**Customer visit: replacement power steering pump**

A distributor of replacement car parts needs a belt-driven hydraulic pump for the steering of large petrol cars with a separate oil reservoir. He will take 20,000 a year.

**What it must do**
- Turn clockwise, seen from the pulley, at 700 to 7,000 rpm.
- Send the steering gear 8 to 11 L/min from 1,200 rpm up to top speed. Nothing else in the circuit limits flow or pressure.
- Reach 80 bar at full lock, and never pass 100 bar.
- Stand 100,000 turns to full lock, and oil from -40 to 120 °C.
- Carry a belt pull of 1,000 N, halfway along the free shaft.

**What it must fit**
- Four M8 bolts, square to the shaft and vertical, clamping 46 mm centred on the shaft's height. One pair is 128 mm apart, 59 mm behind the shaft's free end; the other is 86 mm apart, 118 mm behind it.
- A pulley with an 18 H7 bore, pressed on by a tool that screws into a 3/8-16 UNC thread in the shaft. The free shaft is 34.5 mm long.
- A 19 mm reservoir hose, which arrives above the pump from the right, seen from the pulley.
- A pressure line with an M16 x 1.5 end for an ISO 6149-1 port, also from the right.
- Room: 170 mm wide, 125 mm above the shaft's axis, 45 mm below it, and 145 mm back from the shaft's free end.
- Dry mass: 2.7 kg at most.

Pumps lie on shelves for months, so both oil connections must arrive closed against dirt.

**Who makes it**

A medium-sized hydraulics maker. It has moulding, presswork, welding, machining, gear cutting, grinding, steel hardening and plating, and works with foundries, forges, powder-metal presses and outside heat treaters. Standard seals, bearings and fasteners come from the trade.

---

**What the steering asks of the pump**

Flow at low speed sets the size. 8 L/min at 1,200 rpm is 6.7 cm3 a turn without any leakage. I take 9.9 cm3, which gives 11.9 L/min in theory and leaves a third for leakage. At 7,000 rpm the same pump moves 69 L/min, so most of the oil must circulate inside.

I set the relief valve at 90 bar and size the pressure parts for 95. The ideal torque at 95 bar is 9.5 MPa x 9.9 cm3 / 2π = 15 N m; with friction I allow 18.

**Two pressure zones that face each other**

A vane pump with one inlet and one outlet is simpler, but pressure then pushes the rotor to one side. On a rotor 39.4 mm across and 15 mm wide that is 9.5 x 39.4 x 15 = 5.6 kN, and the rear bush would see about 22 MPa. A gear pump also loads its bearings from one side. An oval track with two opposite inlets and outlets cancels this force and leaves the bushes only the belt.

The belt's 1,000 N acts 40.75 mm ahead of the front bush's middle, and the bushes are 57.55 mm apart. The rear one takes 708 N and the front one 1,708 N. Bushes of 18 x 25 and 12 x 15 mm carry 3.8 and 3.9 MPa.

**Ten vanes on an oval track**

The track's radii are 20 and 23 mm. Less the vanes' own volume, two strokes a turn give 9.9 cm3. The dwells between ramps are 36 degrees, and so is the shortest land between an inlet and an outlet notch. Ten vanes are 36 degrees apart and just bridge it; eight, at 45 degrees, would let delivery leak back.

Speed and delivery pressure under the vanes hold them on the track. Where a vane's tip faces suction, that pressure pushes it out with 9.5 x 2.47 x 14.98 = 350 N, so track and vanes must be hard.

**Holding 24 kN in a 68 mm cavity**

Plate, cam ring and cover stack on two dowels. Delivery pressure behind the plate closes the stack: between radii of 11.55 and 30.45 mm, the far walls of the two O-ring grooves, it acts on about 2,490 mm2, which is 24 kN at 95 bar. At rest the squeezed O-rings do the job.

Four M8 screws could hold the cover, but they would need four more bosses outside the cavity and four more threads in aluminium. A DIN 472 circlip needs only a groove. It bears on 327 mm2 there, or 73 MPa taken over the full circle.

As-cast A356 yields at about 90 MPa, too close for a load that returns with every full lock, so I call for the T6 temper, which yields at about 200. Fatigue at the groove's corner is still to be worked out. An iron housing is strong enough, but the cavity wall and bosses alone are about 100 cm3 and would add some 0.4 kg, which breaks the mass limit.

**Where the valve lies**

The valve barrel is 83 mm long between its seats. In line behind the pump it would break the 145 mm limit. Parallel to the shaft it would fit, but its port would face forward or back, and the line comes from the right. So it lies across, 48 mm above the shaft.

Oil for the steering leaves through a 3.5 mm orifice in the outlet fitting. The pressure drop across it acts on a 16 mm spool against a spring. At 39 N, or 1.9 bar, the spool uncovers the bypass, at about 9.3 L/min. The surplus jets into the suction way, so the hose supplies only the steering's share: 10 L/min through a 12 mm drilling is 1.5 m/s.

The relief valve sits inside the spool. A 4 mm ball closes a 2.5 mm bore under 43 N: 88 bar, plus the 2 that open the spool. When it lifts, the spring side empties faster than a 1.5 mm hole can refill it, and the spool opens wide.

**How the pieces are made at 20,000 a year**

- **Housing:** gravity die cast, since its thick walls don't suit a pressure die. The die opens along the barrel. Oil ways are straight drillings and one milled slot, reached through the mouths.
- **Plate, cam ring, rotor:** pressed and sintered, each as one outline, with shallow steps in the plate only, then ground. Ring and rotor are hardened.
- **Vanes:** O1 tool steel strip, cropped, hardened and ground.
- **Cover:** sand-cast ductile iron, with rim and bush seat turned in one chucking.
- **Shaft and spool:** turned, hardened and ground, the spool in two sizes 0.004 mm apart. Each size fits one half of the valve bores, which are gauged and marked.
- **Plug, relief seat, ball guide:** cold headed. The outlet fitting is turned from hexagon bar.
- **Elbow:** turned body and tube, copper brazed, then zinc plated.
- **Springs:** coiled from spring steel wire and stress relieved.
- **Caps:** moulded LDPE that snaps over the hose bead and the fitting's hexagon.

Seal, bushes, dowels, ball, clips, O-rings, shim and screen are bought.

**Shaft from the front, pump stack from the back**

1. Press bush, seal and elbow into the housing.
2. Fit dowels, then the plate with its O-rings.
3. Pass the shaft through the seal; add rotor, clip, cam ring and vanes.
4. Press in the cover with its bush and O-ring, and spring in the circlip.
5. Set the relief pressure on a rig with the shim under the seat, about 2.3 bar for each 0.1 mm.
6. Screw in the outlet fitting, load a spool of the size marked on the housing and its spring from the other end, and close with the plug.
7. Test, drain and cap.

The fitting's spigot needs a 17 mm counterbore that only the right end has, so it can't go in the plug's place.

**Against the brief**

| Target | Verdict |
|---|---|
| 8 to 11 L/min from 1,200 rpm | Missed by calculation: 9.3 as the bypass opens, but the spring's rise alone would give about 11.4 at full spool travel. The spool needs a softer spring and perhaps a smaller orifice, worked out with the jet's force on it and, for the 8, its leakage when hot, then tested |
| 80 to 100 bar | Met by calculation when steady: 90, set on a rig. Short peaks to be tested |
| 700 to 7,000 rpm, clockwise | Ports are timed for it; running to be tested |
| -40 to 120 °C | Spool and seals suit it by calculation; running to be tested. The aluminium bore takes 0.010 mm of the steel spool's play at -40. Spools of one size would keep only about 0.002 at the tight end, and a stuck spool can't limit pressure. So they are ground in two sizes, each matched to its half of the bores: the tightest has 0.017 and keeps 0.007, which hardly adds to the leakage when hot. Common HNBR seals are rated to about -30, so these are a dearer low-temperature HNBR, rated to -40 |
| 1,000 N belt pull | Strength met: 3.9 MPa on the bushes, which take tens of MPa; 142 MPa bending, reversed every turn, and 53 MPa shear in the shaft's 12 mm neck. Together that is 169 MPa, against a fatigue limit of about 500 for hardened 42CrMo4, or 250 if notch and surface halve it. The bushes' oil film to be worked out and their wear tested, since the front journal runs at 6.6 m/s at 7,000 rpm |
| 100,000 full locks | To be tested with pressure pulses at 120 °C |
| Bolts, pulley, hose, pressure port | Met: bolt pairs 128 and 86 mm apart, 59 and 118 mm behind the shaft's end, clamping 46 mm; pulley seat 0.027 to 0.056 mm tight in 18 H7, with a 3/8-16 thread; 19 mm tube; M16 x 1.5 port. The pressure line crosses above the front right bolt, so a bolt from above must go in before it |
| Room | Met: 149 of 170 mm wide, 113 of 125 above, 40 of 45 below, 129 of 145 long |
| 2.7 kg | Met: 2.4 |
| Closed connections | Met: two caps |
| 20,000 a year | Processes suit it; not costed, nor is the outside heat treatment |

**Where I have traded something away**

- T6 is done outside. Castings under 80 HB must not be machined.
- Under heat and pressure the gap behind the plate may open to an estimated 0.25 mm, about the most its 90 Shore O-rings can bridge. At the tight limit they are squeezed 31%, slightly more than I would like. Both stay open: the widest gap must be worked out, and the grooves need a closer depth and, if the gap stays that wide, room for back-up rings.
- The rotor's side play is 0.02 mm, but 0.010 at the tight limit, which is less than I would like. Before release, rotors and rings must be paired by measured width or given more play.
- The cam track is milled before hardening and polished after it, not contour ground, and the vanes are plain tool steel. An endurance run must show the wear.
- The lead-in that carries the cover's O-ring past the circlip groove is milled in fine steps, not with a form cutter.
- The crossing of the two sensing drillings is deburred only by drilling twice; a screen guards the relief ball.

The model that follows still has the stiffer spool spring and the 3.5 mm orifice, so the flow holds up its release, as do the rotor's side play and the grooves of the plate's O-rings.

design.py (build123d, millimetres) builds the pieces and their assembly, and ends with product, the parts list, where each made piece names the folder of its shop programs. Its other words: bodies: what moves as one, the first standing still; joins: how the copies of a body hold; joints: a tree, each at 0 in the pose drawn; holds_by: the pair that keeps a setting, or hand, or load; loose: taken away before the rest moves; flexible: thin and springy; stops: copies that meet at the end of a range; followers: pushed along until they touch; springs: their two ends; order: each copy with the way it comes from, and how far; show: about six seconds of the product at work; stands: false if it is held, hung or bolted down; mounted: what a wall, door or bench holds; part_of: the larger machine; yearly: how many are made in a year; spec: the ratings, loads, sizes and flows of such a product; tolerances: datums, sizes and fits that matter, by piece. Part 1 of 2:

FILE: design.py
"""Belt-driven power steering vane pump, 9.9 cm3 a turn, clockwise from the pulley, with flow control and relief valve."""
from functools import cache
from math import acos, cos, degrees, pi, radians, sin, tan

from build123d import *


# Housing: x across, y rearward from the nose face, z up from the shaft. The die parts at x = 0.
LENGTH, BODY_R, DOME_R, NOSE_R, NOSE_H, RELIEF_R = 93, 40, 34, 23.5, 2.5, 22.5
STOCK, DRAFT, LEAD = 1, 2, 0.7
LUGS = [(64, 24.5), (43, 83.5)]  # M8 mounting bolts
LUG_R, LUG_Z, LUG_STOCK, COLLAR, WAIST, BOLT_D, SPOT_D = 10.3, 23, 1.5, 10, 1.2, 10, 24
VALVE_Y, VALVE_Z, BARREL_X, BARREL_R = 24, 48, 43, 17.5
INLET_X, INLET_Y, INLET_Z, INLET_LEAN, BOSS_R, BOSS_CORNER = -12, 55.5, 81.5, 25, 14, 2.5
BODY = [(0, -STOCK), (NOSE_R, -STOCK), (NOSE_R + 0.2, 4.8, 1.5), (DOME_R - 0.5, 6.5, 7), (DOME_R + 0.5, 39, 4), (BODY_R, 43, 4), (BODY_R, LENGTH + 10), (0, LENGTH + 10)]
TOWER_PLAN, TOWER_Z, ROOF_R, ROOF_FALL = [(-28.5, 24), (14, 24), (16, 99), (-18, 99), (-31, 73, 14), (-31, 58, 8), (-28.5, 54, 4)], 64, 150, 4
GUSSET = [(5.5, 47), (1.8, 28), (1.8, 17, 1.5), (35, 6), (35, 47)]
GUSSET_END, GUSSET_X = [(7.7, 47), (8.8, 41), (9.6, 38.5, 1.5), (33.5, 33.5), (33.5, 47)], 41
PAD = [(13, 16), (9.5, 21.5, 3), (13.5, 28.5, 3), (0, 33, 25)]  # half of the faced pad above the nose
SEAM, SEAM_W = [(8, 56), (5.9, 56), (4, 49.5, 15), (4.7, 44), (2.3, 32), (8, 32)], 0.6  # what trimming leaves of the parting line
BLOCK, BLOCK_X = [(5.6, 46), (5.6, 79.5, 13), (53, 79.5, 5), (38, 46)], 25
RIB, RIB_RUN = [(28, 0), (57, -1.5, 2.5), (57, -16, 2.5), (28, -17.5)], (-11, 55, 0)
WAISTS, EJECTOR_D = [(88, 24), (70, 0.5)], 8
POCKET, POCKET_Y = [(-14, 42, 4), (9, 42, 4), (9, 55, 4), (-14, 55, 4)], 66  # cored from the rear
SEAL_D, SEAL_W, SEAL_DEPTH = 35, 7, 7.5
SEAL_ROOM_D, SEAL_ROOM_Y = 28, 10
BUSH_D, BUSH_L, BUSH_Y, FLUTE_R, FLUTE_Y = 20, 25, 11, 11, 41
BUSH_OVER, SEAL_OVER = 0.05, 0.2  # as sold, over their seats
CAVITY_D, FLOOR_Y, CHAMBER_R, CHAMBER_DEPTH = 68, 47, (15.5, 21.5), 14
CIRCLIP_GROOVE_D, CIRCLIP_GROOVE_W, CIRCLIP_T, MOUTH_LEAD = 71, 2.65, 2.5, 2  # DIN 472 68 x 2.5
GROOVE_LEAD, GROOVE_LEAD_ANGLE = 2.2, 20  # on the groove's front edge, which the cover's O-ring passes
SOCKET_D, SOCKET_DEPTH, INLET_D, INLET_DEPTH, INLET_BACK = 19, 14, 12, 45.5, 2.5
BYPASS_D, BYPASS_X, SUCTION_W, SUCTION_ENDS, SUCTION_FLOOR = 10, -7, 12, [(0, -0.5), (-6, 1)], 14
FEED_D, FEED_AT, SENSE_D, SENSE_SLANT, DRAIN_D = 8.5, (6, FLOOR_Y, 20), 3, 25, 3.5
RECESS_D, RECESS_DEPTH = 30, 1.5
VALVE_D, PORT_M, PITCH, PORT_THREAD, PORT_DEPTH, GLAND_D, GLAND_DEPTH = 16, 22, 1.5, 15.5, 18, 23, 3  # M22 x 1.5 ports, as deep as ISO 6149
SPIGOT_D, SPIGOT_DEPTH, SPIGOT_PLAY = 17, 24.5, 0.2  # at the outlet end only, so that the fitting can't take the plug's place

# Pumping group
PLATE_D, PLATE_T, PLATE_GAP, PLATE_BORE, RING_D, RING_W, COVER_T, HUB_D, HUB_H = 65, 9, 0.05, 16, 58, 15, 13, 38, 10.5
CAM_R, RAMP, DWELL_AT = (20, 23), 54, -45
ROTOR_D, VANES, SLOT_W, VANE_H, ROOT_R, ROOT_D = 39.4, 10, 2.5, 8, 11.8, 3.6
PLAY, SIDE_PLAY = 0.03, 0.02
DOWEL_D, DOWEL_L, DOWEL_R, DOWEL_DEPTH, DOWEL_HOLE, COVER_DOWEL_DEPTH = 4, 40, 25, 8, 4.1, 10
PLATE_DOWEL_HOLE, DOWEL_RECESS_D, DOWEL_MOUTH_D = 4.2, 7, 5
UNDER_VANE_DEPTH, ROOT_FEED_D = 1.5, 2.5
PORT_ARC, INTAKE_R, INTAKE_DEPTH, KIDNEY_ARC, KIDNEY_R, KIDNEY_W, POCKET_DEPTH, STEP_DRAFT = 50, 18.5, 3.5, (71, 115), 20, 6, 2, 7
NOTCH_ARC, NOTCH_R, NOTCH_DEPTH = (61, 78), 21, 1.5
FACE_RINGS, FACE_CORD, FACE_GROOVE = (24, 55), 2.5, (3.4, 1.8)  # 95 bar between them clamps the stack with 24 kN
COVER_RING, COVER_GROOVE_D, COVER_GROOVE_Z = (63, 3), 63.3, (5.2, 9)
JOURNAL_D, JOURNAL_DEPTH, CLIP_ROOM, END_ROOM_D = 12, 20, (16, 2), 12.6
REAR_BUSH_D, REAR_BUSH_L, REAR_BUSH_Z, OIL_WAY_D, OIL_WAY_R, OIL_WAY_L = 14, 15, 2.5, 2.5, 22.5, 24
INDEX_D, INDEX_R, INDEX_DEPTH = 4, 14, 5
MODULE, TEETH, FLANK, BACKLASH = 0.6, 23, 25, 0.08
CLIP_GROOVE_D, CLIP_T = 11.4, 1

# Shaft: the pulley is pressed on with a tool that screws into the 3/8-16 UNC thread
SHAFT_D, SHAFT_OUT, HEX_AF, HEX_DEPTH, CENTRE_D = 18, 34.5, 10, 6, 11.8
PULLER_D, PULLER_PITCH, PULLER_DRILL, PULLER_DEPTH = 9.525, 1.5875, 8, (20, 25)
PULLEY_SEAT_D, PULLEY_SEAT_Y = 18.05, -1.5  # 18 x6: 0.027 to 0.056 tight in an 18 H7 hub
NECK_Y, END_FLOAT = (39, 47), 0.4

# Valve
HEAD_AF, HEAD_H, FLANGE_D, FLANGE_T = 24, 4, 29, 2
NECK_D, THREAD_END, PORT_RING, PLUG_BORE, PLUG_DEPTH, PLUG_NOTCH = 19.5, 13, (19.3, 2.2), 14, 14.5, (2, 1)
SPOOL_L, SPOOL_WAIST_D, SPOOL_WAIST, SPOOL_EDGE, SPOOL_TRAVEL = 32, 11.5, (11, 17), 21.5, 6
SPOOL_PLAY = 0.02  # the smaller of two sizes, for H5 bores up to 16.004; the other is 0.004 larger. Both have 0.017 to 0.027, 0.010 less at -40 C and 0.015 more at 120 C
SPOOL_BORE, SPOOL_DEPTH, SPOOL_MOUTH, VENT_D, VENT_Z, BALANCE_Z, BALANCE_W = 7, 30, (8.2, 3), 2.5, 12.5, (3.5, 7), 0.5
SEAT_M, SEAT_BLANK, SEAT_L, SEAT_AF, SEAT_HEAD, SEAT_BORE, BALL_D = 8, 7.35, 9, 9, 3, 2.5, 4
SCREEN_D, SCREEN_T, SCREEN_DEPTH = 5, 1, 3
GUIDE_D, GUIDE_T, GUIDE_STEM, GUIDE_CUP, BALL_LIFT = 6.4, 2.5, (3.8, 6), 1, 1
SPOOL_SPRING = dict(wire=1.4, outer=13.5, active_coils=5.5, free_length=29.3)  # 39 N as the bypass opens: 9.3 L/min, and 9.8 at 1900 rpm
RELIEF_SPRING = dict(wire=1.1, outer=6.4, active_coils=9, free_length=20)  # 43 N on the seat's bore: 90 bar at the pump
SHIM_D, SHIM_T = 10, 0.5  # under the seat's head, picked from 0.1 to 1 before the valve goes in: 2.3 bar less for each 0.1
OUTLET_M, OUTLET_DEPTH, OUTLET_MOUTH, OUTLET_BORE = 16, (15, 21.7), (17.8, 2.4, 15), 7  # ISO 6149-1 port M16 x 1.5 for the pressure line
FITTING_AF, FITTING_HEAD, FITTING_NOSE, ORIFICE_D, ORIFICE_Z, SENSE_HOLE_D, SENSE_HOLE_Z = 25.4, 5, (11, 24), 3.5, 26.3, 1.5, 15.5
NOSE_RING, NOSE_GROOVE_D, NOSE_GROOVE_Z = (13.5, 2), 13.9, (19.8, 22.5)

# Inlet elbow, for a 19 mm hose, and shipping caps
ELBOW_D, ELBOW_H, TUBE_AT, TUBE_TURN, TUBE_D, TUBE_L, BEAD_D, BEAD_AT = 25, 29.5, 15, -10, 19, 52.5, 20.4, 8
ELBOW_BORE, ELBOW_DEPTH, TUBE_BORE, TUBE_START, PRESS, KNURL_Z, BRAZE_GAP = 15, 39.5, 16, 5, 0.09, (-5, -1), 0.1
CAP_L, CAP_WALL, CAP_FLANGE, CAP_GRIP, SKIRT_D, SKIRT_L = 18, 1, 25.5, 0.25, 29, 4.5

BOLTS = [(s * x, y) for x, y in LUGS for s in (-1, 1)]
SPLINE_D = MODULE * (TEETH + 2)
PLATE_Y = FLOOR_Y + PLATE_GAP
RING_Y = PLATE_Y + PLATE_T
COVER_Y = RING_Y + RING_W
CIRCLIP_Y = COVER_Y + COVER_T
GROOVE_FRONT = CIRCLIP_Y + CIRCLIP_T - CIRCLIP_GROOVE_W
GROOVE_FLARE = GROOVE_LEAD * tan(radians(GROOVE_LEAD_ANGLE))
SHAFT_END = COVER_Y + JOURNAL_DEPTH - END_FLOAT
PORT_X = BARREL_X - RECESS_DEPTH
BORE_X = PORT_X - PORT_DEPTH
SPOOL_AT = THREAD_END + SPOOL_TRAVEL
FITTING_L = 2 * PORT_X - SPOOL_AT - SPOOL_L
BALL_Z = SEAT_L - SHIM_T + (BALL_D**2 - SEAT_BORE**2) ** 0.5 / 2
GUIDE_Z = BALL_Z + BALL_D / 2 / sin(radians(60)) - GUIDE_CUP
SPOOL_SPRING_L = SPOOL_TRAVEL + PLUG_DEPTH
RELIEF_SPRING_L = SPOOL_DEPTH - GUIDE_Z - GUIDE_T
DOWELS = [(DOWEL_R * cos(radians(a)), DOWEL_R * sin(radians(a))) for a in (DWELL_AT, DWELL_AT + 180)]
INDEXES = [(x * INDEX_R / DOWEL_R, y * INDEX_R / DOWEL_R) for x, y in DOWELS]
UP = (Align.CENTER, Align.CENTER, Align.MIN)
INLET = Plane((INLET_X, INLET_Y, INLET_Z), (1, 0, 0), (0, sin(radians(INLET_LEAN)), cos(radians(INLET_LEAN))))
AXIAL = Plane((0, 0, 0), (1, 0, 0), (0, 1, 0))
SUCTION = Plane((BYPASS_X, VALVE_Y, VALVE_Z), (1, 0, 0), INLET.y_dir)
OIL_WAY = Plane((OIL_WAY_R, 0, INTAKE_DEPTH), z_dir=(-1, 0, 1))
PORTS = [Plane((s * PORT_X, VALVE_Y, VALVE_Z), (0, 1, 0), (-s, 0, 0)) for s in (-1, 1)]


def outline(points, plane=Plane.XZ):
    """A closed sketch through points; a third number rounds that corner."""
    with BuildSketch(plane, mode=Mode.PRIVATE) as sketch:
        Polygon(*[p[:2] for p in points], align=None)
        for p in points:
            if len(p) > 2:
                fillet(sketch.vertices().sort_by_distance(p[:2])[0], p[2])
    return sketch.sketch


def turned(points):
    """A round body about z, from (radius, height) points."""
    with BuildPart(mode=Mode.PRIVATE) as body:
        revolve(outline(points), Axis.Z)
    return body.part


def drilled(d, depth):
    """The room that a 118 degree drill leaves along +z, to the depth of its tip."""
    return turned([(0, 0), (d / 2, 0), (d / 2, depth - 0.3 * d), (0, depth)])


def polar(r, angle):
    return r * cos(radians(angle)), r * sin(radians(angle))


def drillings():
    """Oil ways that are drilled through the housing's mouths: start, direction, diameter, depth."""
    ways = []
    outward = Vector(0, -sin(radians(30)), -cos(radians(30)))
    for port in PORTS:  # two drillings that meet lead the orifice's pressure to the spring
        along = port.z_dir * cos(radians(SENSE_SLANT)) + outward * sin(radians(SENSE_SLANT))
        corner = port.origin + port.z_dir * PORT_DEPTH + outward * (PORT_M - PITCH) / 2
        ways.append((corner - along * 5, along, SENSE_D, 6.5 + BORE_X / cos(radians(SENSE_SLANT))))
    feed = Vector(0, -1, 1).normalized()  # floor chamber to the spool's nose
    ways.append((Vector(FEED_AT) - feed * 6, feed, FEED_D, 41))
    start, end = Vector(-4, SEAL_ROOM_Y, 11.5), Vector(INLET_X, 40, 40)  # behind the seal to the suction way
    drain = (end - start).normalized()
    ways.append((start - drain * 3, drain, DRAIN_D, round((end - start).length + 4)))
    return ways


def lug(x, y, less=0.0):
    """A bolt boss and its drafted web, so much thinner all round."""
    slope = tan(radians(DRAFT))
    with BuildPart() as part:
        with BuildSketch():
            with BuildLine():
                tip = CenterArc((x, y), LUG_R - less, DRAFT - 90, 180 - 2 * DRAFT)
                a, b = tip @ 0, tip @ 1
                Polyline(a, (15, a.Y - (a.X - 15) * slope), (15, b.Y + (b.X - 15) * slope), b)
            make_face()
        extrude(amount=BODY_R, both=True)
        for s in (1, -1):
            split(bisect_by=Plane((x, 0, s * (LUG_Z + LUG_STOCK - less)), z_dir=(-slope, 0, -s)))
        ends = part.faces().sort_by(Axis.Z)
        fillet([e for e in ends[0].edges() + ends[-1].edges() if e.center().X > 16], 2.5)
    return part.part


def waist(x, y, wrap, run):
    """The shallow groove that runs round a boss between its collars, and fades out along the web."""
    high = LUG_Z - COLLAR
    with BuildPart() as part:
        with BuildLine() as path:
            tip = CenterArc((x, y), LUG_R, -wrap, 2 * wrap)
            for end, s in ((0, -1), (1, 1)):
                side = PolarLine(tip @ end, run, s * (90 + wrap))
                JernArc(side @ 1, side % 1, 6, -s * 45)
        section = [(-WAIST, 1.5 - high, 1.5), (0.8, -1.5 - high), (0.8, high + 1.5), (-WAIST, high - 1.5, 1.5)]
        sweep(outline(section, Plane((x + LUG_R, y, 0), (1, 0, 0), (0, -1, 0))), path.wire())
    return part.part


def rib():
    """Ties the two bosses of a side together; its blends run out just under their waists."""
    with BuildPart() as part:
        add([lug(*at, WAIST + 0.2) for at in LUGS])
        extrude(outline(RIB, Plane.XZ.offset(-28)), Vector(RIB_RUN).length, dir=RIB_RUN)
        fillet(part.edges(Select.NEW), 3)
    return part.part


def tower():
    """The raised back that carries the inlet boss and covers the suction way."""
    with BuildPart() as part:
        extrude(outline(TOWER_PLAN, Plane.XY), 2 * BODY_R, dir=(0, 0, 1))
        with Locations((0, 50, TOWER_Z - ROOF_R)):
            Cylinder(ROOF_R, 220, rotation=(90 - ROOF_FALL, 0, 0), mode=Mode.INTERSECT)
        fillet([e for e in part.faces().sort_by(Axis.Z)[-1].edges() if VALVE_Y + 1 < e.center().Y < LENGTH + 5], 5)
    return part.part


def barrel():
    """The valve's barrel, and the gusset that ties it to the nose."""
    end = BARREL_X + STOCK
    with BuildPart() as part:
        with Locations(Plane((0, VALVE_Y, VALVE_Z), (0, -1, -3), (1, 0, 0))):
            add(turned([(0, -end), (BARREL_R, -end), (BARREL_R + 2, 0), (BARREL_R, end), (0, end)]))
        loft([outline(GUSSET_END if x else GUSSET, Plane.YZ.offset(x)) for x in (-GUSSET_X, 0, GUSSET_X)], ruled=True)
    return part.part


def inlet_boss():
    """Round toward the near die half, and drawn out straight to the parting line."""
    with BuildPart() as part:
        for height, r in ((2 * STOCK, BOSS_R), (-32, BOSS_R + 1)):
            with BuildSketch(INLET.offset(height)) as sketch:
                with BuildLine():
                    back = CenterArc((0, 0), r, 95, 170)
                    end = BOSS_CORNER - INLET_X
                    half = r / cos(radians(5)) + end * tan(radians(5))
                    Polyline(back @ 1, (end, -half), (end, half), back @ 0)
                make_face()
                fillet(sketch.vertices().group_by(Axis.X)[-1], BOSS_CORNER)
        loft(ruled=True)
        for s in (1, -1):
            split(bisect_by=Plane(INLET.from_local_coords((-INLET_X, 0, LUG_STOCK + 0.2)), z_dir=-INLET.z_dir + (s * tan(radians(DRAFT)), 0, 0)))
    return part.part


def block():
    """The pad on the outlet side of the barrel."""
    with BuildPart() as part:
        extrude(outline(BLOCK, Plane.YZ), BLOCK_X, dir=(1, 0, 0))
        draft([f for f in part.faces() if abs(f.normal_at().X) < 0.5], Plane.YZ, DRAFT)
        fillet([e for e in part.faces().sort_by(Axis.X)[-1].edges() if e.center().Z > VALVE_Z], 3)
    return part.part


def pair(shape):
    return [shape, shape.mirror(Plane.YZ)]


@cache
def make_casting():
    """The housing as it leaves the gravity die, but for the bores that are cored small."""
    with BuildPart() as part:
        with Locations(Plane((0, 0, 0), (0, 0, -1), (0, 1, 0))):
            add(turned(BODY))
        for at, groove in zip(LUGS, WAISTS):
            add(pair(lug(*at)))
            fillet(part.edges(Select.NEW), 3)
            add(pair(waist(*at, *groove)), mode=Mode.SUBTRACT)
        add(pair(rib()))
        add(tower())
        fillet(part.edges(Select.NEW), 2.5)
        add(barrel())
        fillet([e for e in part.edges(Select.NEW) if e.bounding_box().min.Z > 29 and e.center().Y > GUSSET[-1][0] + 0.2], 2.5)
        add(inlet_boss())
        fillet(part.edges(Select.NEW), 2.5)
        add(block())
        extrude(outline(PAD + [(-x, *rest) for x, *rest in PAD[-2::-1]], Plane.XZ.offset(STOCK - NOSE_H)), 3 * NOSE_H, dir=(0, 1, 0))
        extrude(outline(SEAM, Plane.YZ), SEAM_W / 2, both=True)
        with Locations([Plane((s * (LUGS[1][0] + LUG_R - WAIST - 3), LUGS[1][1], 0), z_dir=(s, 0, 0)) for s in (1, -1)]):
            Cone(EJECTOR_D / 2 + 0.5, EJECTOR_D / 2 - 0.5, 3.2, align=UP)  # ejector pads
        split(bisect_by=AXIAL.offset(LENGTH), keep=Keep.BOTTOM)
    return part.part


def cored():
    """The delivery chamber in the cavity's floor and the pocket in the back, both left as cast."""
    (inner, outer), low = CHAMBER_R, FLOOR_Y - CHAMBER_DEPTH
    with BuildPart() as part:
        with Locations(AXIAL):
            add(turned([(inner - 0.2, FLOOR_Y + 2), (inner + 0.8, low, 1.5), (outer - 0.8, low, 1.5), (outer + 0.2, FLOOR_Y + 2)]))
        extrude(outline(POCKET, Plane.XZ.offset(-LENGTH)), LENGTH - POCKET_Y, dir=(0, -1, 0), taper=3)
    return part.part

def make_housing():
    seal, bush, cavity, groove = SEAL_D / 2, BUSH_D / 2, CAVITY_D / 2, CIRCLIP_GROOVE_D / 2
    groove_y = CIRCLIP_Y + CIRCLIP_T
    gland, thread, valve, spigot = GLAND_D / 2, PORT_M / 2, VALVE_D / 2, SPIGOT_D / 2
    with BuildPart() as part:
        add(make_casting())
        add(cored(), mode=Mode.SUBTRACT)
        with Locations(AXIAL):  # nose, pulley relief, seal seat, bush seat, cavity and circlip groove
            add(turned([(0, -5), (BODY_R, -5), (BODY_R, NOSE_H), (RELIEF_R, NOSE_H), (RELIEF_R, LEAD), (RELIEF_R - LEAD, 0), (seal + 0.4, 0), (seal, LEAD), (seal, SEAL_DEPTH),
                        (SEAL_ROOM_D / 2, SEAL_DEPTH), (SEAL_ROOM_D / 2, SEAL_ROOM_Y), (bush + 0.4, SEAL_ROOM_Y), (bush, SEAL_ROOM_Y + LEAD),
                        (bush, FLOOR_Y - LEAD), (bush + 0.4, FLOOR_Y), (cavity, FLOOR_Y), (cavity, GROOVE_FRONT - GROOVE_LEAD), (cavity + GROOVE_FLARE, GROOVE_FRONT), (groove, GROOVE_FRONT),
                        (groove, groove_y), (cavity, groove_y), (cavity, LENGTH - MOUTH_LEAD), (cavity + MOUTH_LEAD * tan(radians(30)), LENGTH), (0, LENGTH)]), mode=Mode.SUBTRACT)
        with Locations([Plane(AXIAL.from_local_coords((*at, FLOOR_Y)), z_dir=(0, -1, 0)) for at in DOWELS]):
            add(drilled(DOWEL_D, DOWEL_DEPTH + 2), mode=Mode.SUBTRACT)
        with Locations(AXIAL.location * Pos(0, FLUTE_R, SEAL_ROOM_Y - 1)):  # a flute along the bush's seat leads the rotor's leakage to the drain
            add(drilled(DRAIN_D, FLUTE_Y - SEAL_ROOM_Y + 1), mode=Mode.SUBTRACT)
        with Locations(BOLTS):
            Cylinder(BOLT_D / 2, 2 * LUG_Z, mode=Mode.SUBTRACT)
            with Locations((0, 0, LUG_Z + 5), (0, 0, -LUG_Z - 5)):
                Cylinder(SPOT_D / 2, 10, mode=Mode.SUBTRACT)
        with Locations(PORTS):
            add(turned([(0, -5), (BARREL_R + 2, -5), (BARREL_R + 2, -RECESS_DEPTH), (RECESS_D / 2, -RECESS_DEPTH), (RECESS_D / 2, 0), (gland + 0.4, 0), (gland, LEAD),
                        (gland, GLAND_DEPTH), (thread, GLAND_DEPTH), (thread, PORT_THREAD), (thread - PITCH / 2, PORT_THREAD), (thread - PITCH / 2, PORT_DEPTH),
                        (valve + 0.4, PORT_DEPTH), (valve, PORT_DEPTH + LEAD), (valve, PORT_X + 1), (0, PORT_X + 1)]), mode=Mode.SUBTRACT)
        with Locations(PORTS[1]):  # the outlet end is faced flush, for a spanner, and bored for the fitting's spigot
            add(turned([(0, -5), (BARREL_R + 2, -5), (BARREL_R + 2, 0), (spigot + 0.4, 0), (spigot + 0.4, PORT_DEPTH), (spigot, PORT_DEPTH + LEAD),
                        (spigot, SPIGOT_DEPTH), (0, SPIGOT_DEPTH)]), mode=Mode.SUBTRACT)
        with Locations(Plane(INLET.origin, INLET.x_dir, -INLET.z_dir)):
            add(turned([(0, -3), (22, -3), (22, 0), (SOCKET_D / 2, 0), (SOCKET_D / 2, SOCKET_DEPTH), (0, SOCKET_DEPTH)]), mode=Mode.SUBTRACT)
            with Locations((0, -INLET_BACK)):  # set back from the spool's bore
                add(drilled(INLET_D, INLET_DEPTH), mode=Mode.SUBTRACT)
        with BuildSketch(SUCTION.offset(SUCTION_FLOOR)):  # the suction way, from the inlet to the gallery round the cam ring
            SlotArc(Edge.make_line(*SUCTION_ENDS), SUCTION_W)
        extrude(amount=LENGTH - FLOOR_Y, mode=Mode.SUBTRACT)
        with Locations(SUCTION):  # the bypass, whose jet drives the oil down it
            Cylinder(BYPASS_D / 2, 2 * SUCTION_FLOOR, align=UP, mode=Mode.SUBTRACT)
        for start, along, d, depth in drillings():
            with Locations(Plane(start, z_dir=along)):
                add(drilled(d, depth), mode=Mode.SUBTRACT)
    return part.part


def spline(inner, outer, wider):
    """The involute spline's section between two diameters, with its teeth so much wider than half a pitch."""
    pitch_r = MODULE * TEETH / 2
    involute = lambda r: tan(a := acos(min(1, pitch_r * cos(radians(FLANK)) / r))) - a
    half = lambda r: degrees(pi / 2 / TEETH + wider / 2 / pitch_r + involute(pitch_r) - involute(r))
    radii, step = (inner / 2, (inner + outer) / 4, outer / 2), 360 / TEETH
    with BuildSketch(mode=Mode.PRIVATE) as sketch:
        with BuildLine():
            for a in (k * step for k in range(TEETH)):
                ThreePointArc([polar(r, a - half(r)) for r in radii])
                ThreePointArc([polar(radii[2], a + s * half(radii[2])) for s in (-1, 0, 1)])
                ThreePointArc([polar(r, a + half(r)) for r in radii[::-1]])
                ThreePointArc([polar(radii[0], b) for b in (a + half(radii[0]), a + step / 2, a + step - half(radii[0]))])
        make_face()
    return sketch.sketch


def shaft_profile(stock=0.0):
    """From the pulley end to the cover end; stock is left on the pulley seat and the two journals, which are ground."""
    seat, front, rear = (d / 2 + stock for d in (PULLEY_SEAT_D, SHAFT_D - PLAY, JOURNAL_D - PLAY))
    neck, tip, groove_y = JOURNAL_D / 2, SPLINE_D / 2, COVER_Y + CLIP_T + 0.1
    return [(SHAFT_D / 2 - 1.2, -SHAFT_OUT), (seat, 2.5 - SHAFT_OUT), (seat, PULLEY_SEAT_Y), (front, PULLEY_SEAT_Y), (front, NECK_Y[0]), (neck, NECK_Y[1]), (neck, RING_Y),
            (tip, RING_Y + 2.5), (tip, COVER_Y), (CLIP_GROOVE_D / 2, COVER_Y), (CLIP_GROOVE_D / 2, groove_y), (rear, groove_y), (rear, SHAFT_END - 1), (rear - 0.6, SHAFT_END)]


def make_shaft():
    with BuildPart() as part:
        add(turned([(0, -SHAFT_OUT), *shaft_profile(), (0, SHAFT_END)]))
        with BuildSketch(Plane.XY.offset(RING_Y)):
            Circle(SHAFT_D / 2)
            add(spline(MODULE * (TEETH - 2.5), SPLINE_D + 0.2, -BACKLASH), mode=Mode.SUBTRACT)
        extrude(amount=RING_W, mode=Mode.SUBTRACT)
        with Locations((0, 0, -SHAFT_OUT)):
            add([drilled(PULLER_DRILL, PULLER_DEPTH[1]), drilled(HEX_AF, HEX_DEPTH + 4)], mode=Mode.SUBTRACT)
            Cone(CENTRE_D / 2, 0, CENTRE_D / 2, align=UP, mode=Mode.SUBTRACT)
            Cylinder(PULLER_D / 2, PULLER_DEPTH[0], align=UP, mode=Mode.SUBTRACT)
        with BuildSketch(Plane.XY.offset(-SHAFT_OUT)):
            RegularPolygon(HEX_AF / 2, 6, major_radius=False)
        extrude(amount=HEX_DEPTH, mode=Mode.SUBTRACT)
    return part.part


def make_rotor(stock=0.0):
    with BuildPart() as part:
        with BuildSketch(Plane.XY.offset(-stock)):
            Circle(ROTOR_D / 2)
            add(spline(MODULE * (TEETH - 1.5), MODULE * (TEETH + 2.5), BACKLASH), mode=Mode.SUBTRACT)
            with PolarLocations(ROOT_R, VANES):
                Circle(ROOT_D / 2, mode=Mode.SUBTRACT)
                Rectangle(ROTOR_D / 2, SLOT_W - 2 * stock, align=(Align.MIN, Align.CENTER), mode=Mode.SUBTRACT)
        extrude(amount=RING_W - SIDE_PLAY + 2 * stock)
    return part.part


def make_vane():
    """Both edges are crowned from one centre, and it is thick enough for the cam's ramps to touch the crown only."""
    with BuildPart() as part:
        with BuildSketch():
            Circle(VANE_H / 2)
            Rectangle(2 * VANE_H, SLOT_W - PLAY, mode=Mode.INTERSECT)
        extrude(amount=RING_W - SIDE_PLAY)
    return part.part


@cache
def cam_curve(stock=0.0):
    """Two lobes: a small dwell, a rise past the inlet, a large dwell and a fall past the outlet."""
    dwell, radii = 90 - RAMP, [r - stock for r in CAM_R]
    with BuildLine(mode=Mode.PRIVATE) as line:
        for k in range(4):
            a, (r0, r1) = DWELL_AT + 90 * k, radii[:: -1 if k % 2 else 1]
            CenterArc((0, 0), r0, a - dwell / 2, dwell)
            ramp = [polar(r0 + (r1 - r0) * (1 - cos(pi * i / 12)) / 2, a + dwell / 2 + RAMP * i / 12) for i in range(13)]
            for i in range(0, 12, 2):
                ThreePointArc(ramp[i : i + 3])
    return line.wire()


def vane_radius(angle):
    """Where the middle of a vane lies when its crown rests on the cam."""
    r = CAM_R[0] - VANE_H / 2 - 1
    for _ in range(8):
        r += cam_curve().distance_to(polar(r, angle)) - VANE_H / 2
    return r


def make_cam_ring(stock=0.0):
    """The dowels lie on the cam's short axis, so the ring fits either way round.
    The track is finish-milled, gas quenched and barrel polished, since the shop has no contour grinder."""
    with BuildPart() as part:
        with BuildSketch(Plane.XY.offset(-stock)):
            Circle(RING_D / 2)
            add(Face(cam_curve(2 * stock)), mode=Mode.SUBTRACT)
            with Locations(DOWELS):
                Circle(DOWEL_HOLE / 2 - 2 * stock, mode=Mode.SUBTRACT)
        extrude(amount=RING_W + 2 * stock)
    return part.part


def intakes():
    """Two inlet recesses, open to the gallery round the cam ring."""
    with BuildSketch(mode=Mode.PRIVATE) as sketch:
        with PolarLocations(0, 2):
            Polygon((0, 0), polar(CAVITY_D, -PORT_ARC / 2), polar(CAVITY_D, PORT_ARC / 2), align=None)
        Circle(INTAKE_R, mode=Mode.SUBTRACT)
        fillet(sketch.vertices().sort_by_distance((0, 0, 0))[:4], KIDNEY_W / 2)
    return sketch.sketch


def kidney_arcs():
    """The middle lines of the two outlet ports."""
    end = degrees(KIDNEY_W / 2 / KIDNEY_R)
    return [Edge.make_circle(KIDNEY_R, start_angle=a + KIDNEY_ARC[0] + end, end_angle=a + KIDNEY_ARC[1] - end) for a in (0, 180)]


def kidneys():
    with BuildSketch(mode=Mode.PRIVATE) as sketch:
        for arc in kidney_arcs():
            SlotArc(arc, KIDNEY_W)
    return sketch.sketch


def notch(angle):
    """A tapering V-groove ahead of an outlet port, through which each cell comes up to pressure gently."""
    tip, root = (Vector(*polar(NOTCH_R, angle + a), PLATE_T - deep) for a, deep in zip(NOTCH_ARC, (0, NOTCH_DEPTH)))
    run = root - tip
    return Solid.extrude(outline([(0, 0), (2, 2), (-2, 2)], Plane(tip - run / 4, Vector(0, 0, 1).cross(run), run)).face(), run * 1.25)


def plate_step():
    """The intakes, and a rebate round the rim that widens the gallery where the suction way enters."""
    with BuildSketch(mode=Mode.PRIVATE) as sketch:
        Circle(CAVITY_D / 2)
        Circle(RING_D / 2, mode=Mode.SUBTRACT)
        add(intakes())
    return sketch.sketch


def groove(r, width, depth, face):
    """A pressed ring groove in the face at that height; a negative depth goes down."""
    lean, out = abs(depth) * tan(radians(STEP_DRAFT)), face - depth
    return turned([(r - width / 2 - lean, out), (r - width / 2 + lean, face + depth), (r + width / 2 - lean, face + depth), (r + width / 2 + lean, out)])


def plate_blank(stock=0.0):
    """The pressure plate as sintered; its face at z = PLATE_T meets the rotor."""
    with BuildPart() as part:
        with BuildSketch(Plane.XY.offset(-stock)):
            Circle(PLATE_D / 2)
            Circle(PLATE_BORE / 2, mode=Mode.SUBTRACT)
            add(kidneys(), mode=Mode.SUBTRACT)
            with Locations(DOWELS):
                Circle(PLATE_DOWEL_HOLE / 2, mode=Mode.SUBTRACT)
        extrude(amount=PLATE_T + 2 * stock)
        extrude(Pos(0, 0, PLATE_T - INTAKE_DEPTH) * plate_step(), PLATE_T, dir=(0, 0, 1), mode=Mode.SUBTRACT)
        add([groove(ROOT_R, ROOT_D, -UNDER_VANE_DEPTH, PLATE_T), notch(0), notch(180)], mode=Mode.SUBTRACT)
        add([groove((bore + FACE_CORD) / 2, *FACE_GROOVE, 0) for bore in FACE_RINGS], mode=Mode.SUBTRACT)
        with Locations(DOWELS):  # no thin wall is left between dowel and groove; pressure drives the O-ring away from here
            Cone(DOWEL_RECESS_D / 2 + 0.4, DOWEL_RECESS_D / 2, 2 * FACE_GROOVE[1], mode=Mode.SUBTRACT)
    return part.part


def root_feeds():
    """Slanted holes from the plate's pressure side to the under-vane groove: start, direction, depth."""
    run = Vector(ROOT_R - INTAKE_R, 0, PLATE_T - UNDER_VANE_DEPTH)
    along = run.normalized()
    return [((Vector(INTAKE_R, 0, 0) - along * 2).rotate(Axis.Z, a), along.rotate(Axis.Z, a), round(run.length + 3, 1)) for a in (0, 180)]


def make_pressure_plate():
    with BuildPart() as part:
        add(plate_blank())
        for start, along, depth in root_feeds():
            with Locations(Plane(start, z_dir=along)):
                add(drilled(ROOT_FEED_D, depth), mode=Mode.SUBTRACT)
    return part.part


def cover_outside():
    """From the running face round the rim to the hub; the chamfer at the front finds the cavity."""
    rim, hub = (CAVITY_D - PLAY) / 2, HUB_D / 2
    return [(rim - 0.5, 0), (rim, 1), (rim, COVER_T - 0.3), (rim - 0.3, COVER_T), (hub, COVER_T, 1.5), (hub, COVER_T + HUB_H - 1), (hub - 1, COVER_T + HUB_H)]


def cover_bore():
    """Room for the rotor's clip, the bush's seat and shoulder, and the shaft's end."""
    (room_d, room_h), seat, shoulder = CLIP_ROOM, REAR_BUSH_D / 2, REAR_BUSH_Z + REAR_BUSH_L
    return [(room_d / 2, 0), (room_d / 2, room_h), (seat + 0.3, room_h), (seat, REAR_BUSH_Z), (seat, shoulder), (END_ROOM_D / 2, shoulder), (END_ROOM_D / 2, JOURNAL_DEPTH)]


def make_cover():
    """Its face at z = 0 meets the rotor, and mirrors the plate's ports."""
    rim, root, (z0, z1) = CAVITY_D / 2, COVER_GROOVE_D / 2, COVER_GROOVE_Z
    with BuildPart() as part:
        add(turned([(0, JOURNAL_DEPTH), *cover_bore()[::-1], *cover_outside(), (0, COVER_T + HUB_H)]))
        add(turned([(root, z0), (rim, z0), (rim, z1), (root, z1)]), mode=Mode.SUBTRACT)
        extrude(intakes(), INTAKE_DEPTH, dir=(0, 0, 1), mode=Mode.SUBTRACT)
        extrude(kidneys(), POCKET_DEPTH, dir=(0, 0, 1), mode=Mode.SUBTRACT)
        with BuildSketch():  # under-vane groove
            Circle(ROOT_R + ROOT_D / 2)
            Circle(ROOT_R - ROOT_D / 2, mode=Mode.SUBTRACT)
        extrude(amount=UNDER_VANE_DEPTH, mode=Mode.SUBTRACT)
        with Locations(DOWELS):
            add(drilled(DOWEL_HOLE, COVER_DOWEL_DEPTH), mode=Mode.SUBTRACT)
            Cone(DOWEL_MOUTH_D / 2, 0, DOWEL_MOUTH_D / 2, align=UP, mode=Mode.SUBTRACT)
        with Locations(OIL_WAY.offset(-OIL_WAY_D)):  # leakage flows through the bush and back to an intake
            add(drilled(OIL_WAY_D, OIL_WAY_L + OIL_WAY_D), mode=Mode.SUBTRACT)
        with Locations([Plane((*at, COVER_T + HUB_H), z_dir=(0, 0, -1)) for at in INDEXES]):  # the press tool's pins turn it in line with the dowels
            add(drilled(INDEX_D, INDEX_DEPTH), mode=Mode.SUBTRACT)
    return part.part


def spool_profile(stock=0.0):
    """From the tail to the nose: rear land, waist, metering land, stem."""
    land, waist_r, (w0, w1) = (VALVE_D - SPOOL_PLAY) / 2 + stock, SPOOL_WAIST_D / 2, SPOOL_WAIST
    return [(land - 0.3, 0), (land, 0.3), (land, w0), (waist_r, w0), (waist_r, w1), (land, w1), (land, SPOOL_EDGE), (waist_r, SPOOL_EDGE), (waist_r, SPOOL_L - 1), (waist_r - 1, SPOOL_L)]


def make_spool():
    """The rear land leaks 0.7 L/min at most at 120 C and 90 bar; the sensing hole feeds 1.6 before the bypass opens."""
    root = VALVE_D / 2 - BALANCE_W
    with BuildPart() as part:
        add(turned([(0, 0), *spool_profile(), (0, SPOOL_L)]))
        with Locations([(0, 0, z) for z in BALANCE_Z]):  # pressure-balancing grooves
            add(turned([(root, 0), (VALVE_D, 0), (VALVE_D, BALANCE_W), (root, BALANCE_W)]), mode=Mode.SUBTRACT)
        Cylinder(SPOOL_BORE / 2, SPOOL_DEPTH, align=UP, mode=Mode.SUBTRACT)
        Cylinder(SEAT_M / 2, SEAT_L + 2, align=UP, mode=Mode.SUBTRACT)
        Cylinder(SPOOL_MOUTH[0] / 2, SPOOL_MOUTH[1], align=UP, mode=Mode.SUBTRACT)  # clears the seat's run-out
        with Locations((0, 0, VENT_Z)):
            Cylinder(VENT_D / 2, VALVE_D, rotation=(0, 90, 0), mode=Mode.SUBTRACT)
    return part.part


def hexagon_head(af, z0, z1):
    """A hexagon with its outer corners, at z0, chamfered at 30 degrees."""
    with BuildPart(mode=Mode.PRIVATE) as part:
        with BuildSketch(Plane.XY.offset(z0)):
            RegularPolygon(af / 2, 6, major_radius=False)
        extrude(amount=z1 - z0)
        add(turned([(0, z0), (af / 2 - 0.3, z0), (af * 0.6, z0 + (af * 0.1 + 0.3) * tan(radians(30))), (af * 0.6, z1), (0, z1)]), mode=Mode.INTERSECT)
    return part.part


# Turned outlines, as (radius, height)
SEAT = [(SEAT_BLANK / 2, 0), (SEAT_BLANK / 2, 1.5), (SEAT_M / 2, 1.5), (SEAT_M / 2, SEAT_L)]
GUIDE = [(GUIDE_D / 2, 0), (GUIDE_D / 2, GUIDE_T), (GUIDE_STEM[0] / 2, GUIDE_T), (GUIDE_STEM[0] / 2, GUIDE_T + GUIDE_STEM[1] - 0.5), (GUIDE_STEM[0] / 2 - 0.5, GUIDE_T + GUIDE_STEM[1])]
PORT_SHANK = [(NECK_D / 2, 0), (NECK_D / 2, GLAND_DEPTH), (PORT_M / 2 - 0.5, GLAND_DEPTH), (PORT_M / 2, GLAND_DEPTH + 0.5), (PORT_M / 2, THREAD_END - 1), (PORT_M / 2 - 1, THREAD_END)]
FITTING = [*PORT_SHANK, ((SPIGOT_D - SPIGOT_PLAY) / 2, THREAD_END), ((SPIGOT_D - SPIGOT_PLAY) / 2, FITTING_NOSE[1] - 0.6), (SPIGOT_D / 2 - 0.4, FITTING_NOSE[1]),
           (FITTING_NOSE[0] / 2, FITTING_NOSE[1]), (FITTING_NOSE[0] / 2, FITTING_L - 0.5), (FITTING_NOSE[0] / 2 - 0.5, FITTING_L)]
TAPER_R, CORE_R = OUTLET_MOUTH[0] / 2 - OUTLET_MOUTH[1] * tan(radians(OUTLET_MOUTH[2])), (OUTLET_M - PITCH) / 2
MOUTH = [(OUTLET_MOUTH[0] / 2, 0), (TAPER_R, OUTLET_MOUTH[1]), (CORE_R, OUTLET_MOUTH[1] + TAPER_R - CORE_R)]
ELBOW = [((SOCKET_D + PRESS) / 2 - 0.5, 1 - SOCKET_DEPTH), ((SOCKET_D + PRESS) / 2, 2.5 - SOCKET_DEPTH), ((SOCKET_D + PRESS) / 2, 0), (ELBOW_D / 2 - 0.5, 0), (ELBOW_D / 2, 0.5), (ELBOW_D / 2, ELBOW_H, 1.2)]
TUBE = [(TUBE_D / 2, 0), (TUBE_D / 2, TUBE_L - BEAD_AT - 2.5, 1.5), (BEAD_D / 2 + 0.15, TUBE_L - BEAD_AT, 3.5), (TUBE_D / 2, TUBE_L - BEAD_AT + 2.5, 1.5), (TUBE_D / 2, TUBE_L - 1), (TUBE_D / 2 - 0.5, TUBE_L)]

def make_relief_seat():
    """Tightened on its shim to 4 N m, while a collet holds the spool's stem."""
    with BuildPart() as part:
        add([hexagon_head(SEAT_AF, -SEAT_HEAD, 0), turned([(0, 0), *SEAT, (0, SEAT_L)])])
        Cylinder(SEAT_BORE / 2, 4 * SEAT_L, mode=Mode.SUBTRACT)
        with Locations((0, 0, -SEAT_HEAD)):
            add(drilled(SCREEN_D, SCREEN_DEPTH), mode=Mode.SUBTRACT)
    return part.part


def make_ball_guide():
    return turned([(0, GUIDE_CUP), (GUIDE_CUP * tan(radians(60)), 0), *GUIDE, (0, GUIDE[-1][1])])


def make_washer(bore, d, thick):
    return turned([(bore / 2, 0), (d / 2, 0), (d / 2, thick), (bore / 2, thick)])


def make_spring(spring, length):
    with BuildPart() as part:
        Cylinder(spring["outer"] / 2, length, align=UP)
        Cylinder(spring["outer"] / 2 - spring["wire"], length, align=UP, mode=Mode.SUBTRACT)
    return part.part


def make_plug():
    with BuildPart() as part:
        add(hexagon_head(HEAD_AF, -FLANGE_T - HEAD_H, -FLANGE_T))
        add(turned([(0, -FLANGE_T), (FLANGE_D / 2, -FLANGE_T, 0.5), (FLANGE_D / 2, 0), *PORT_SHANK, (0, THREAD_END)]))
        with Locations((0, 0, THREAD_END - PLUG_DEPTH)):
            Cylinder(PLUG_BORE / 2, PLUG_DEPTH, align=UP, mode=Mode.SUBTRACT)
        with Locations((0, 0, THREAD_END)):  # keeps the spring's room open while the spool lies on its stop
            Box(PORT_M, PLUG_NOTCH[0], 2 * PLUG_NOTCH[1], mode=Mode.SUBTRACT)
    return part.part


def make_outlet_fitting():
    """Its closed nose stops the spool; oil enters by the orifice in its side."""
    with BuildPart() as part:
        add([hexagon_head(FITTING_AF, -FITTING_HEAD, 0), turned([(0, 0), *FITTING, (0, FITTING_L)])])
        (z0, z1), root = NOSE_GROOVE_Z, NOSE_GROOVE_D / 2
        add(turned([(root, z0), (VALVE_D, z0), (VALVE_D, z1), (root, z1)]), mode=Mode.SUBTRACT)
        with Locations((0, 0, -FITTING_HEAD)):
            add([drilled(2 * CORE_R, OUTLET_DEPTH[1]), drilled(OUTLET_BORE, FITTING_HEAD + FITTING_L - 2)], mode=Mode.SUBTRACT)
            Cylinder(OUTLET_M / 2, OUTLET_DEPTH[0], align=UP, mode=Mode.SUBTRACT)
            add(turned([(0, 0), *MOUTH, (0, MOUTH[-1][1])]), mode=Mode.SUBTRACT)
        for d, z in ((ORIFICE_D, ORIFICE_Z), (SENSE_HOLE_D, SENSE_HOLE_Z)):
            with Locations(Plane((0, 0, z), z_dir=(1, 0, 0))):
                Cylinder(d / 2, VALVE_D, align=UP, mode=Mode.SUBTRACT)
    return part.part


def make_elbow_body():
    """The spigot seals by its plain end and locks by a knurl under the shoulder, which is drawn plain."""
    with BuildPart() as part:
        add(turned([(0, ELBOW[0][1]), *ELBOW, (0, ELBOW_H)]))
        with Locations((0, 0, ELBOW[0][1])):
            add(drilled(ELBOW_BORE, ELBOW_DEPTH), mode=Mode.SUBTRACT)
        with Locations(Plane((0, 0, TUBE_AT), z_dir=(1, 0, 0))):
            with Locations((0, 0, TUBE_START)):
                Cylinder((TUBE_D + BRAZE_GAP) / 2, ELBOW_D, align=UP, mode=Mode.SUBTRACT)
    return part.part


def make_elbow_tube():
    """The hose bead is turned, not rolled from inside."""
    return turned([(TUBE_BORE / 2, 0), *TUBE, (TUBE_BORE / 2, TUBE_L)])


def make_inlet_cap():
    """Its closed end lies at z = 0; the skirt stretches over the hose bead."""
    bore, flange = BEAD_D / 2 - CAP_GRIP, CAP_FLANGE / 2
    skin = bore + CAP_WALL
    outside = [(skin - 0.1, -CAP_L), (skin, -BEAD_AT - 3.5, 4), (skin + 0.45, -BEAD_AT, 6), (skin + 0.1, -BEAD_AT + 3.5, 4), (skin + 0.1, 0)]
    return turned([(0, 0), (bore - 0.1, 0, 0.4), (bore + 0.1, -CAP_L), *outside, (flange, 0), (flange, CAP_WALL + 0.3, 0.5), (0, CAP_WALL + 0.3)])


def make_outlet_cap():
    """Its skirt springs over the corners of the fitting's hexagon."""
    r, t = SKIRT_D / 2, CAP_WALL
    return turned([(0, 0), (r - 2, 0, 0.5), (r, 1.2, 0.5), (r + 0.05, SKIRT_L), (r + t, SKIRT_L), (r + t - 0.1, 0.6, 1.5), (r - 1.7, -t, 1.5), (0, -t)])


def make_shaft_seal():
    """A lip seal with a dust lip."""
    r, lip = (SEAL_D + SEAL_OVER) / 2, SHAFT_D / 2 - 0.15
    return turned([(r - 0.5, 0), (r, 0.5), (r, SEAL_W), (r - 2, SEAL_W), (r - 2, 2), (lip + 3, 2), (lip + 3, SEAL_W - 1), (lip + 1, SEAL_W - 1), (lip, SEAL_W - 2.2),
                   (lip + 1, 1.5), (lip + 0.1, -0.6), (lip + 1.4, -0.6), (lip + 2, 0)])


def make_bush(bore, seat, length):
    r = (seat + BUSH_OVER) / 2
    return turned([(bore / 2, 0), (r - 0.3, 0), (r, 0.8), (r, length - 0.8), (r - 0.3, length), (bore / 2, length)])


def make_dowel():
    r = DOWEL_D / 2
    return turned([(0, 0), (r - 0.4, 0), (r, 0.4), (r, DOWEL_L - 0.4), (r - 0.4, DOWEL_L), (0, DOWEL_L)])


def make_circlip():
    with BuildPart() as part:
        with BuildSketch():
            Circle(CIRCLIP_GROOVE_D / 2)
            with Locations((0, 1.2)):
                Circle(CIRCLIP_GROOVE_D / 2 - 4.9, mode=Mode.SUBTRACT)
            with PolarLocations(CIRCLIP_GROOVE_D / 2 - 5, 2, 76, 56):
                Circle(4)
                Circle(1.5, mode=Mode.SUBTRACT)
            Polygon((0, 0), polar(CAVITY_D, 82), polar(CAVITY_D, 98), align=None, mode=Mode.SUBTRACT)
        extrude(amount=CIRCLIP_T)
    return part.part


def make_rotor_clip():
    with BuildPart() as part:
        with BuildSketch():
            Circle(CLIP_GROOVE_D / 2 + 1.4)
            Circle(CLIP_GROOVE_D / 2, mode=Mode.SUBTRACT)
            Rectangle(CLIP_GROOVE_D, 2, align=(Align.MIN, Align.CENTER), mode=Mode.SUBTRACT)
        extrude(amount=CLIP_T)
    return part.part


def make_o_ring(bore, cord):
    return Solid.make_torus((bore + cord) / 2, cord / 2)


LIFT = Pos(0, 0, BODY_R)
ON_SHAFT = LIFT * AXIAL.location
NEAR, FAR = (LIFT * port.location for port in PORTS)
ON_SPOOL = NEAR * Pos(0, 0, SPOOL_AT)
ON_ELBOW = LIFT * INLET.location * Rot(0, 0, TUBE_TURN)
ON_TUBE = ON_ELBOW * Pos(TUBE_START, 0, TUBE_AT) * Rot(0, 90, 0)
VANE_ANGLES = [360 * k / VANES for k in range(VANES)]
FACE_RING_Y = FLOOR_Y + (PLATE_GAP + FACE_GROOVE[1]) / 2

if __name__ == "__main__":
    vane, dowel, port_ring = make_vane(), make_dowel(), make_o_ring(*PORT_RING)
    assembly = Compound(children=[
        LIFT * make_housing(),  # Housing-1
        ON_SHAFT * make_shaft(),  # Shaft-1
        ON_SHAFT * Pos(0, 0, SEAL_DEPTH - SEAL_W) * make_shaft_seal(),  # Shaft seal-1
        ON_SHAFT * Pos(0, 0, BUSH_Y) * make_bush(SHAFT_D, BUSH_D, BUSH_L),  # Bush-1
        *[ON_SHAFT * Pos(*at, FLOOR_Y - DOWEL_DEPTH) * dowel for at in DOWELS],  # Dowel
        ON_SHAFT * Pos(0, 0, FACE_RING_Y) * make_o_ring(FACE_RINGS[0], FACE_CORD),  # Inner plate O-ring-1
        ON_SHAFT * Pos(0, 0, FACE_RING_Y) * make_o_ring(FACE_RINGS[1], FACE_CORD),  # Outer plate O-ring-1
        ON_SHAFT * Pos(0, 0, PLATE_Y) * make_pressure_plate(),  # Pressure plate-1
        ON_SHAFT * Pos(0, 0, RING_Y) * make_cam_ring(),  # Cam ring-1
        ON_SHAFT * Pos(0, 0, RING_Y + SIDE_PLAY / 2) * make_rotor(),  # Rotor-1
        *[ON_SHAFT * Rot(0, 0, a) * Pos(vane_radius(a), 0, RING_Y + SIDE_PLAY / 2) * vane for a in VANE_ANGLES],  # Vane
        ON_SHAFT * Pos(0, 0, COVER_Y + 0.05) * make_rotor_clip(),  # Rotor clip-1
        ON_SHAFT * Pos(0, 0, COVER_Y) * make_cover(),  # Cover-1
        ON_SHAFT * Pos(0, 0, COVER_Y + REAR_BUSH_Z) * make_bush(JOURNAL_D, REAR_BUSH_D, REAR_BUSH_L),  # Rear bush-1
        ON_SHAFT * Pos(0, 0, COVER_Y + sum(COVER_GROOVE_Z) / 2) * make_o_ring(*COVER_RING),  # Cover O-ring-1
        ON_SHAFT * Pos(0, 0, CIRCLIP_Y) * make_circlip(),  # Retaining ring-1
        ON_SPOOL * make_spool(),  # Spool-1
        ON_SPOOL * Pos(0, 0, -SHIM_T) * make_relief_seat(),  # Relief seat-1
        ON_SPOOL * Pos(0, 0, -SHIM_T - SEAT_HEAD) * make_washer(SCREEN_D - 1, SCREEN_D + BUSH_OVER, SCREEN_T),  # Relief screen-1
        ON_SPOOL * Pos(0, 0, BALL_Z) * Sphere(BALL_D / 2),  # Relief ball-1
        ON_SPOOL * Pos(0, 0, GUIDE_Z) * make_ball_guide(),  # Ball guide-1
        ON_SPOOL * Pos(0, 0, GUIDE_Z + GUIDE_T) * make_spring(RELIEF_SPRING, RELIEF_SPRING_L),  # Relief spring-1
        ON_SPOOL * Pos(0, 0, -SHIM_T) * make_washer(SEAT_M, SHIM_D, SHIM_T),  # Relief shim-1
        ON_SPOOL * Pos(0, 0, -SPOOL_SPRING_L) * make_spring(SPOOL_SPRING, SPOOL_SPRING_L),  # Spool spring-1
        NEAR * make_plug(),  # Plug-1
        FAR * make_outlet_fitting(),  # Outlet fitting-1
        *[end * Pos(0, 0, GLAND_DEPTH / 2) * port_ring for end in (NEAR, FAR)],  # Port O-ring
        FAR * Pos(0, 0, sum(NOSE_GROOVE_Z) / 2) * make_o_ring(*NOSE_RING),  # Fitting O-ring-1
        ON_ELBOW * make_elbow_body(),  # Elbow body-1
        ON_TUBE * make_elbow_tube(),  # Elbow tube-1
        ON_TUBE * Pos(0, 0, TUBE_L) * make_inlet_cap(),  # Inlet cap-1
        FAR * Pos(0, 0, -FITTING_HEAD) * make_outlet_cap(),  # Outlet cap-1
    ])


def spot(place, z=0.0, x=0.0, y=0.0):
    return list((place * Pos(x, y, z)).position)


def way(place):
    return list(Plane(place).z_dir)


def thread(male, d, pitch, z0, z1):
    return {"male": male, "d": d, "pitch": pitch, "from": [0, 0, z0], "to": [0, 0, z1]}


def made(name, material, finish, **more):
    return {name: {"folder": name.lower().replace(" ", "_"), "material": material, "finish": finish, **more}}


def o_ring(name, bore, cord, shore=70):
    return {name: {"bought": f"ORING {bore}x{cord} HNBR {shore} Shore A, low-temperature grade to -40 C", "material": "rubber HNBR", "finish": "black rubber"}}


def put(way_in, travel, *copies):
    return [{"put": [c] if isinstance(c, str) else c, "from": way_in, "travel": travel} for c in copies]


FRONT, REAR, LEFT, RIGHT = [0, -1, 0], [0, 1, 0], [-1, 0, 0], [1, 0, 0]
VANE_NAMES = [f"Vane-{k + 1}" for k in range(VANES)]
PORT_SCREW = thread(True, PORT_M, PITCH, GLAND_DEPTH, THREAD_END)
RATED_BAR = 95
FILLING = spot(ON_SHAFT, RING_Y + RING_W / 2, *polar(sum(CAM_R) / 2, 180 / VANES))
IN_GALLERY = spot(ON_SHAFT, RING_Y + RING_W / 2, (RING_D + CAVITY_D) / 4)
AT_SPOOL_NOSE = spot(ON_SPOOL, SPOOL_L + 3, (SPOOL_WAIST_D + VALVE_D) / 4)
IN_SUCTION = spot(LIFT * SUCTION.location, SUCTION_FLOOR + 2)
product = {
    "name": "Power steering vane pump",
    "yearly": 20000,
    "part_of": "car engine",
    "stands": False,
    "mounted": ["Housing-1"],
    "pieces": {
        # Gravity die cast, since its walls are too thick for a pressure die
        **made("Housing", "aluminium A356", "cast aluminium", threads=[
            {"male": False, "d": PORT_M, "pitch": PITCH, "from": spot(p.location, GLAND_DEPTH), "to": spot(p.location, PORT_THREAD)} for p in PORTS]),
        **made("Shaft", "alloy steel 42CrMo4", "polished steel"),
        **made("Pressure plate", "sintered steel", "steel"),
        **made("Cam ring", "sintered steel", "steel"),
        **made("Rotor", "sintered steel", "steel"),
        **made("Vane", "tool steel O1", "polished steel"),
        **made("Cover", "ductile iron", "phosphated steel"),
        **made("Spool", "case-hardening steel 16MnCr5", "polished steel", threads=[thread(False, SEAT_M, 1, SPOOL_MOUTH[1], SEAT_L + 2)]),
        **made("Relief seat", "bolt steel 23MnB4", "steel", threads=[thread(True, SEAT_M, 1, 1.5, SEAT_L)]),
        **made("Ball guide", "cold-heading steel C10C", "steel"),
        **made("Relief spring", "spring steel", "steel"),
        **made("Spool spring", "spring steel", "steel"),
        **made("Plug", "cold-heading steel C10C", "blackened steel", threads=[PORT_SCREW]),
        **made("Outlet fitting", "free-cutting steel 11SMnPb30", "zinc steel", threads=[PORT_SCREW]),
        **made("Elbow body", "mild steel S235", "#b7af90 zinc steel"),
        **made("Elbow tube", "mild steel S235", "#b7af90 zinc steel"),
        **made("Inlet cap", "LDPE", "clear", flexible=True),
        **made("Outlet cap", "LDPE", "white plastic", flexible=True),
        "Shaft seal": {"bought": f"radial shaft seal {SHAFT_D} x {SEAL_D} x {SEAL_W} HNBR, low-temperature grade to -40 C", "material": "rubber HNBR", "finish": "black rubber", "grams": 9},
        "Bush": {"bought": f"wrapped plain bearing bush {SHAFT_D} x {BUSH_D} x {BUSH_L}, lined", "material": "phosphor bronze", "finish": "bronze", "grams": 12},
        "Rear bush": {"bought": f"wrapped plain bearing bush {JOURNAL_D} x {REAR_BUSH_D} x {REAR_BUSH_L}, lined", "material": "phosphor bronze", "finish": "bronze", "grams": 5},
        "Dowel": {"bought": f"ISO2338 {DOWEL_D}x{DOWEL_L}"},
        "Relief ball": {"bought": f"BALL {BALL_D}"},
        "Relief shim": {"bought": f"shim washer {SEAT_M} x {SHIM_D} x {SHIM_T}", "material": "steel DC01", "finish": "steel", "grams": 0.1},
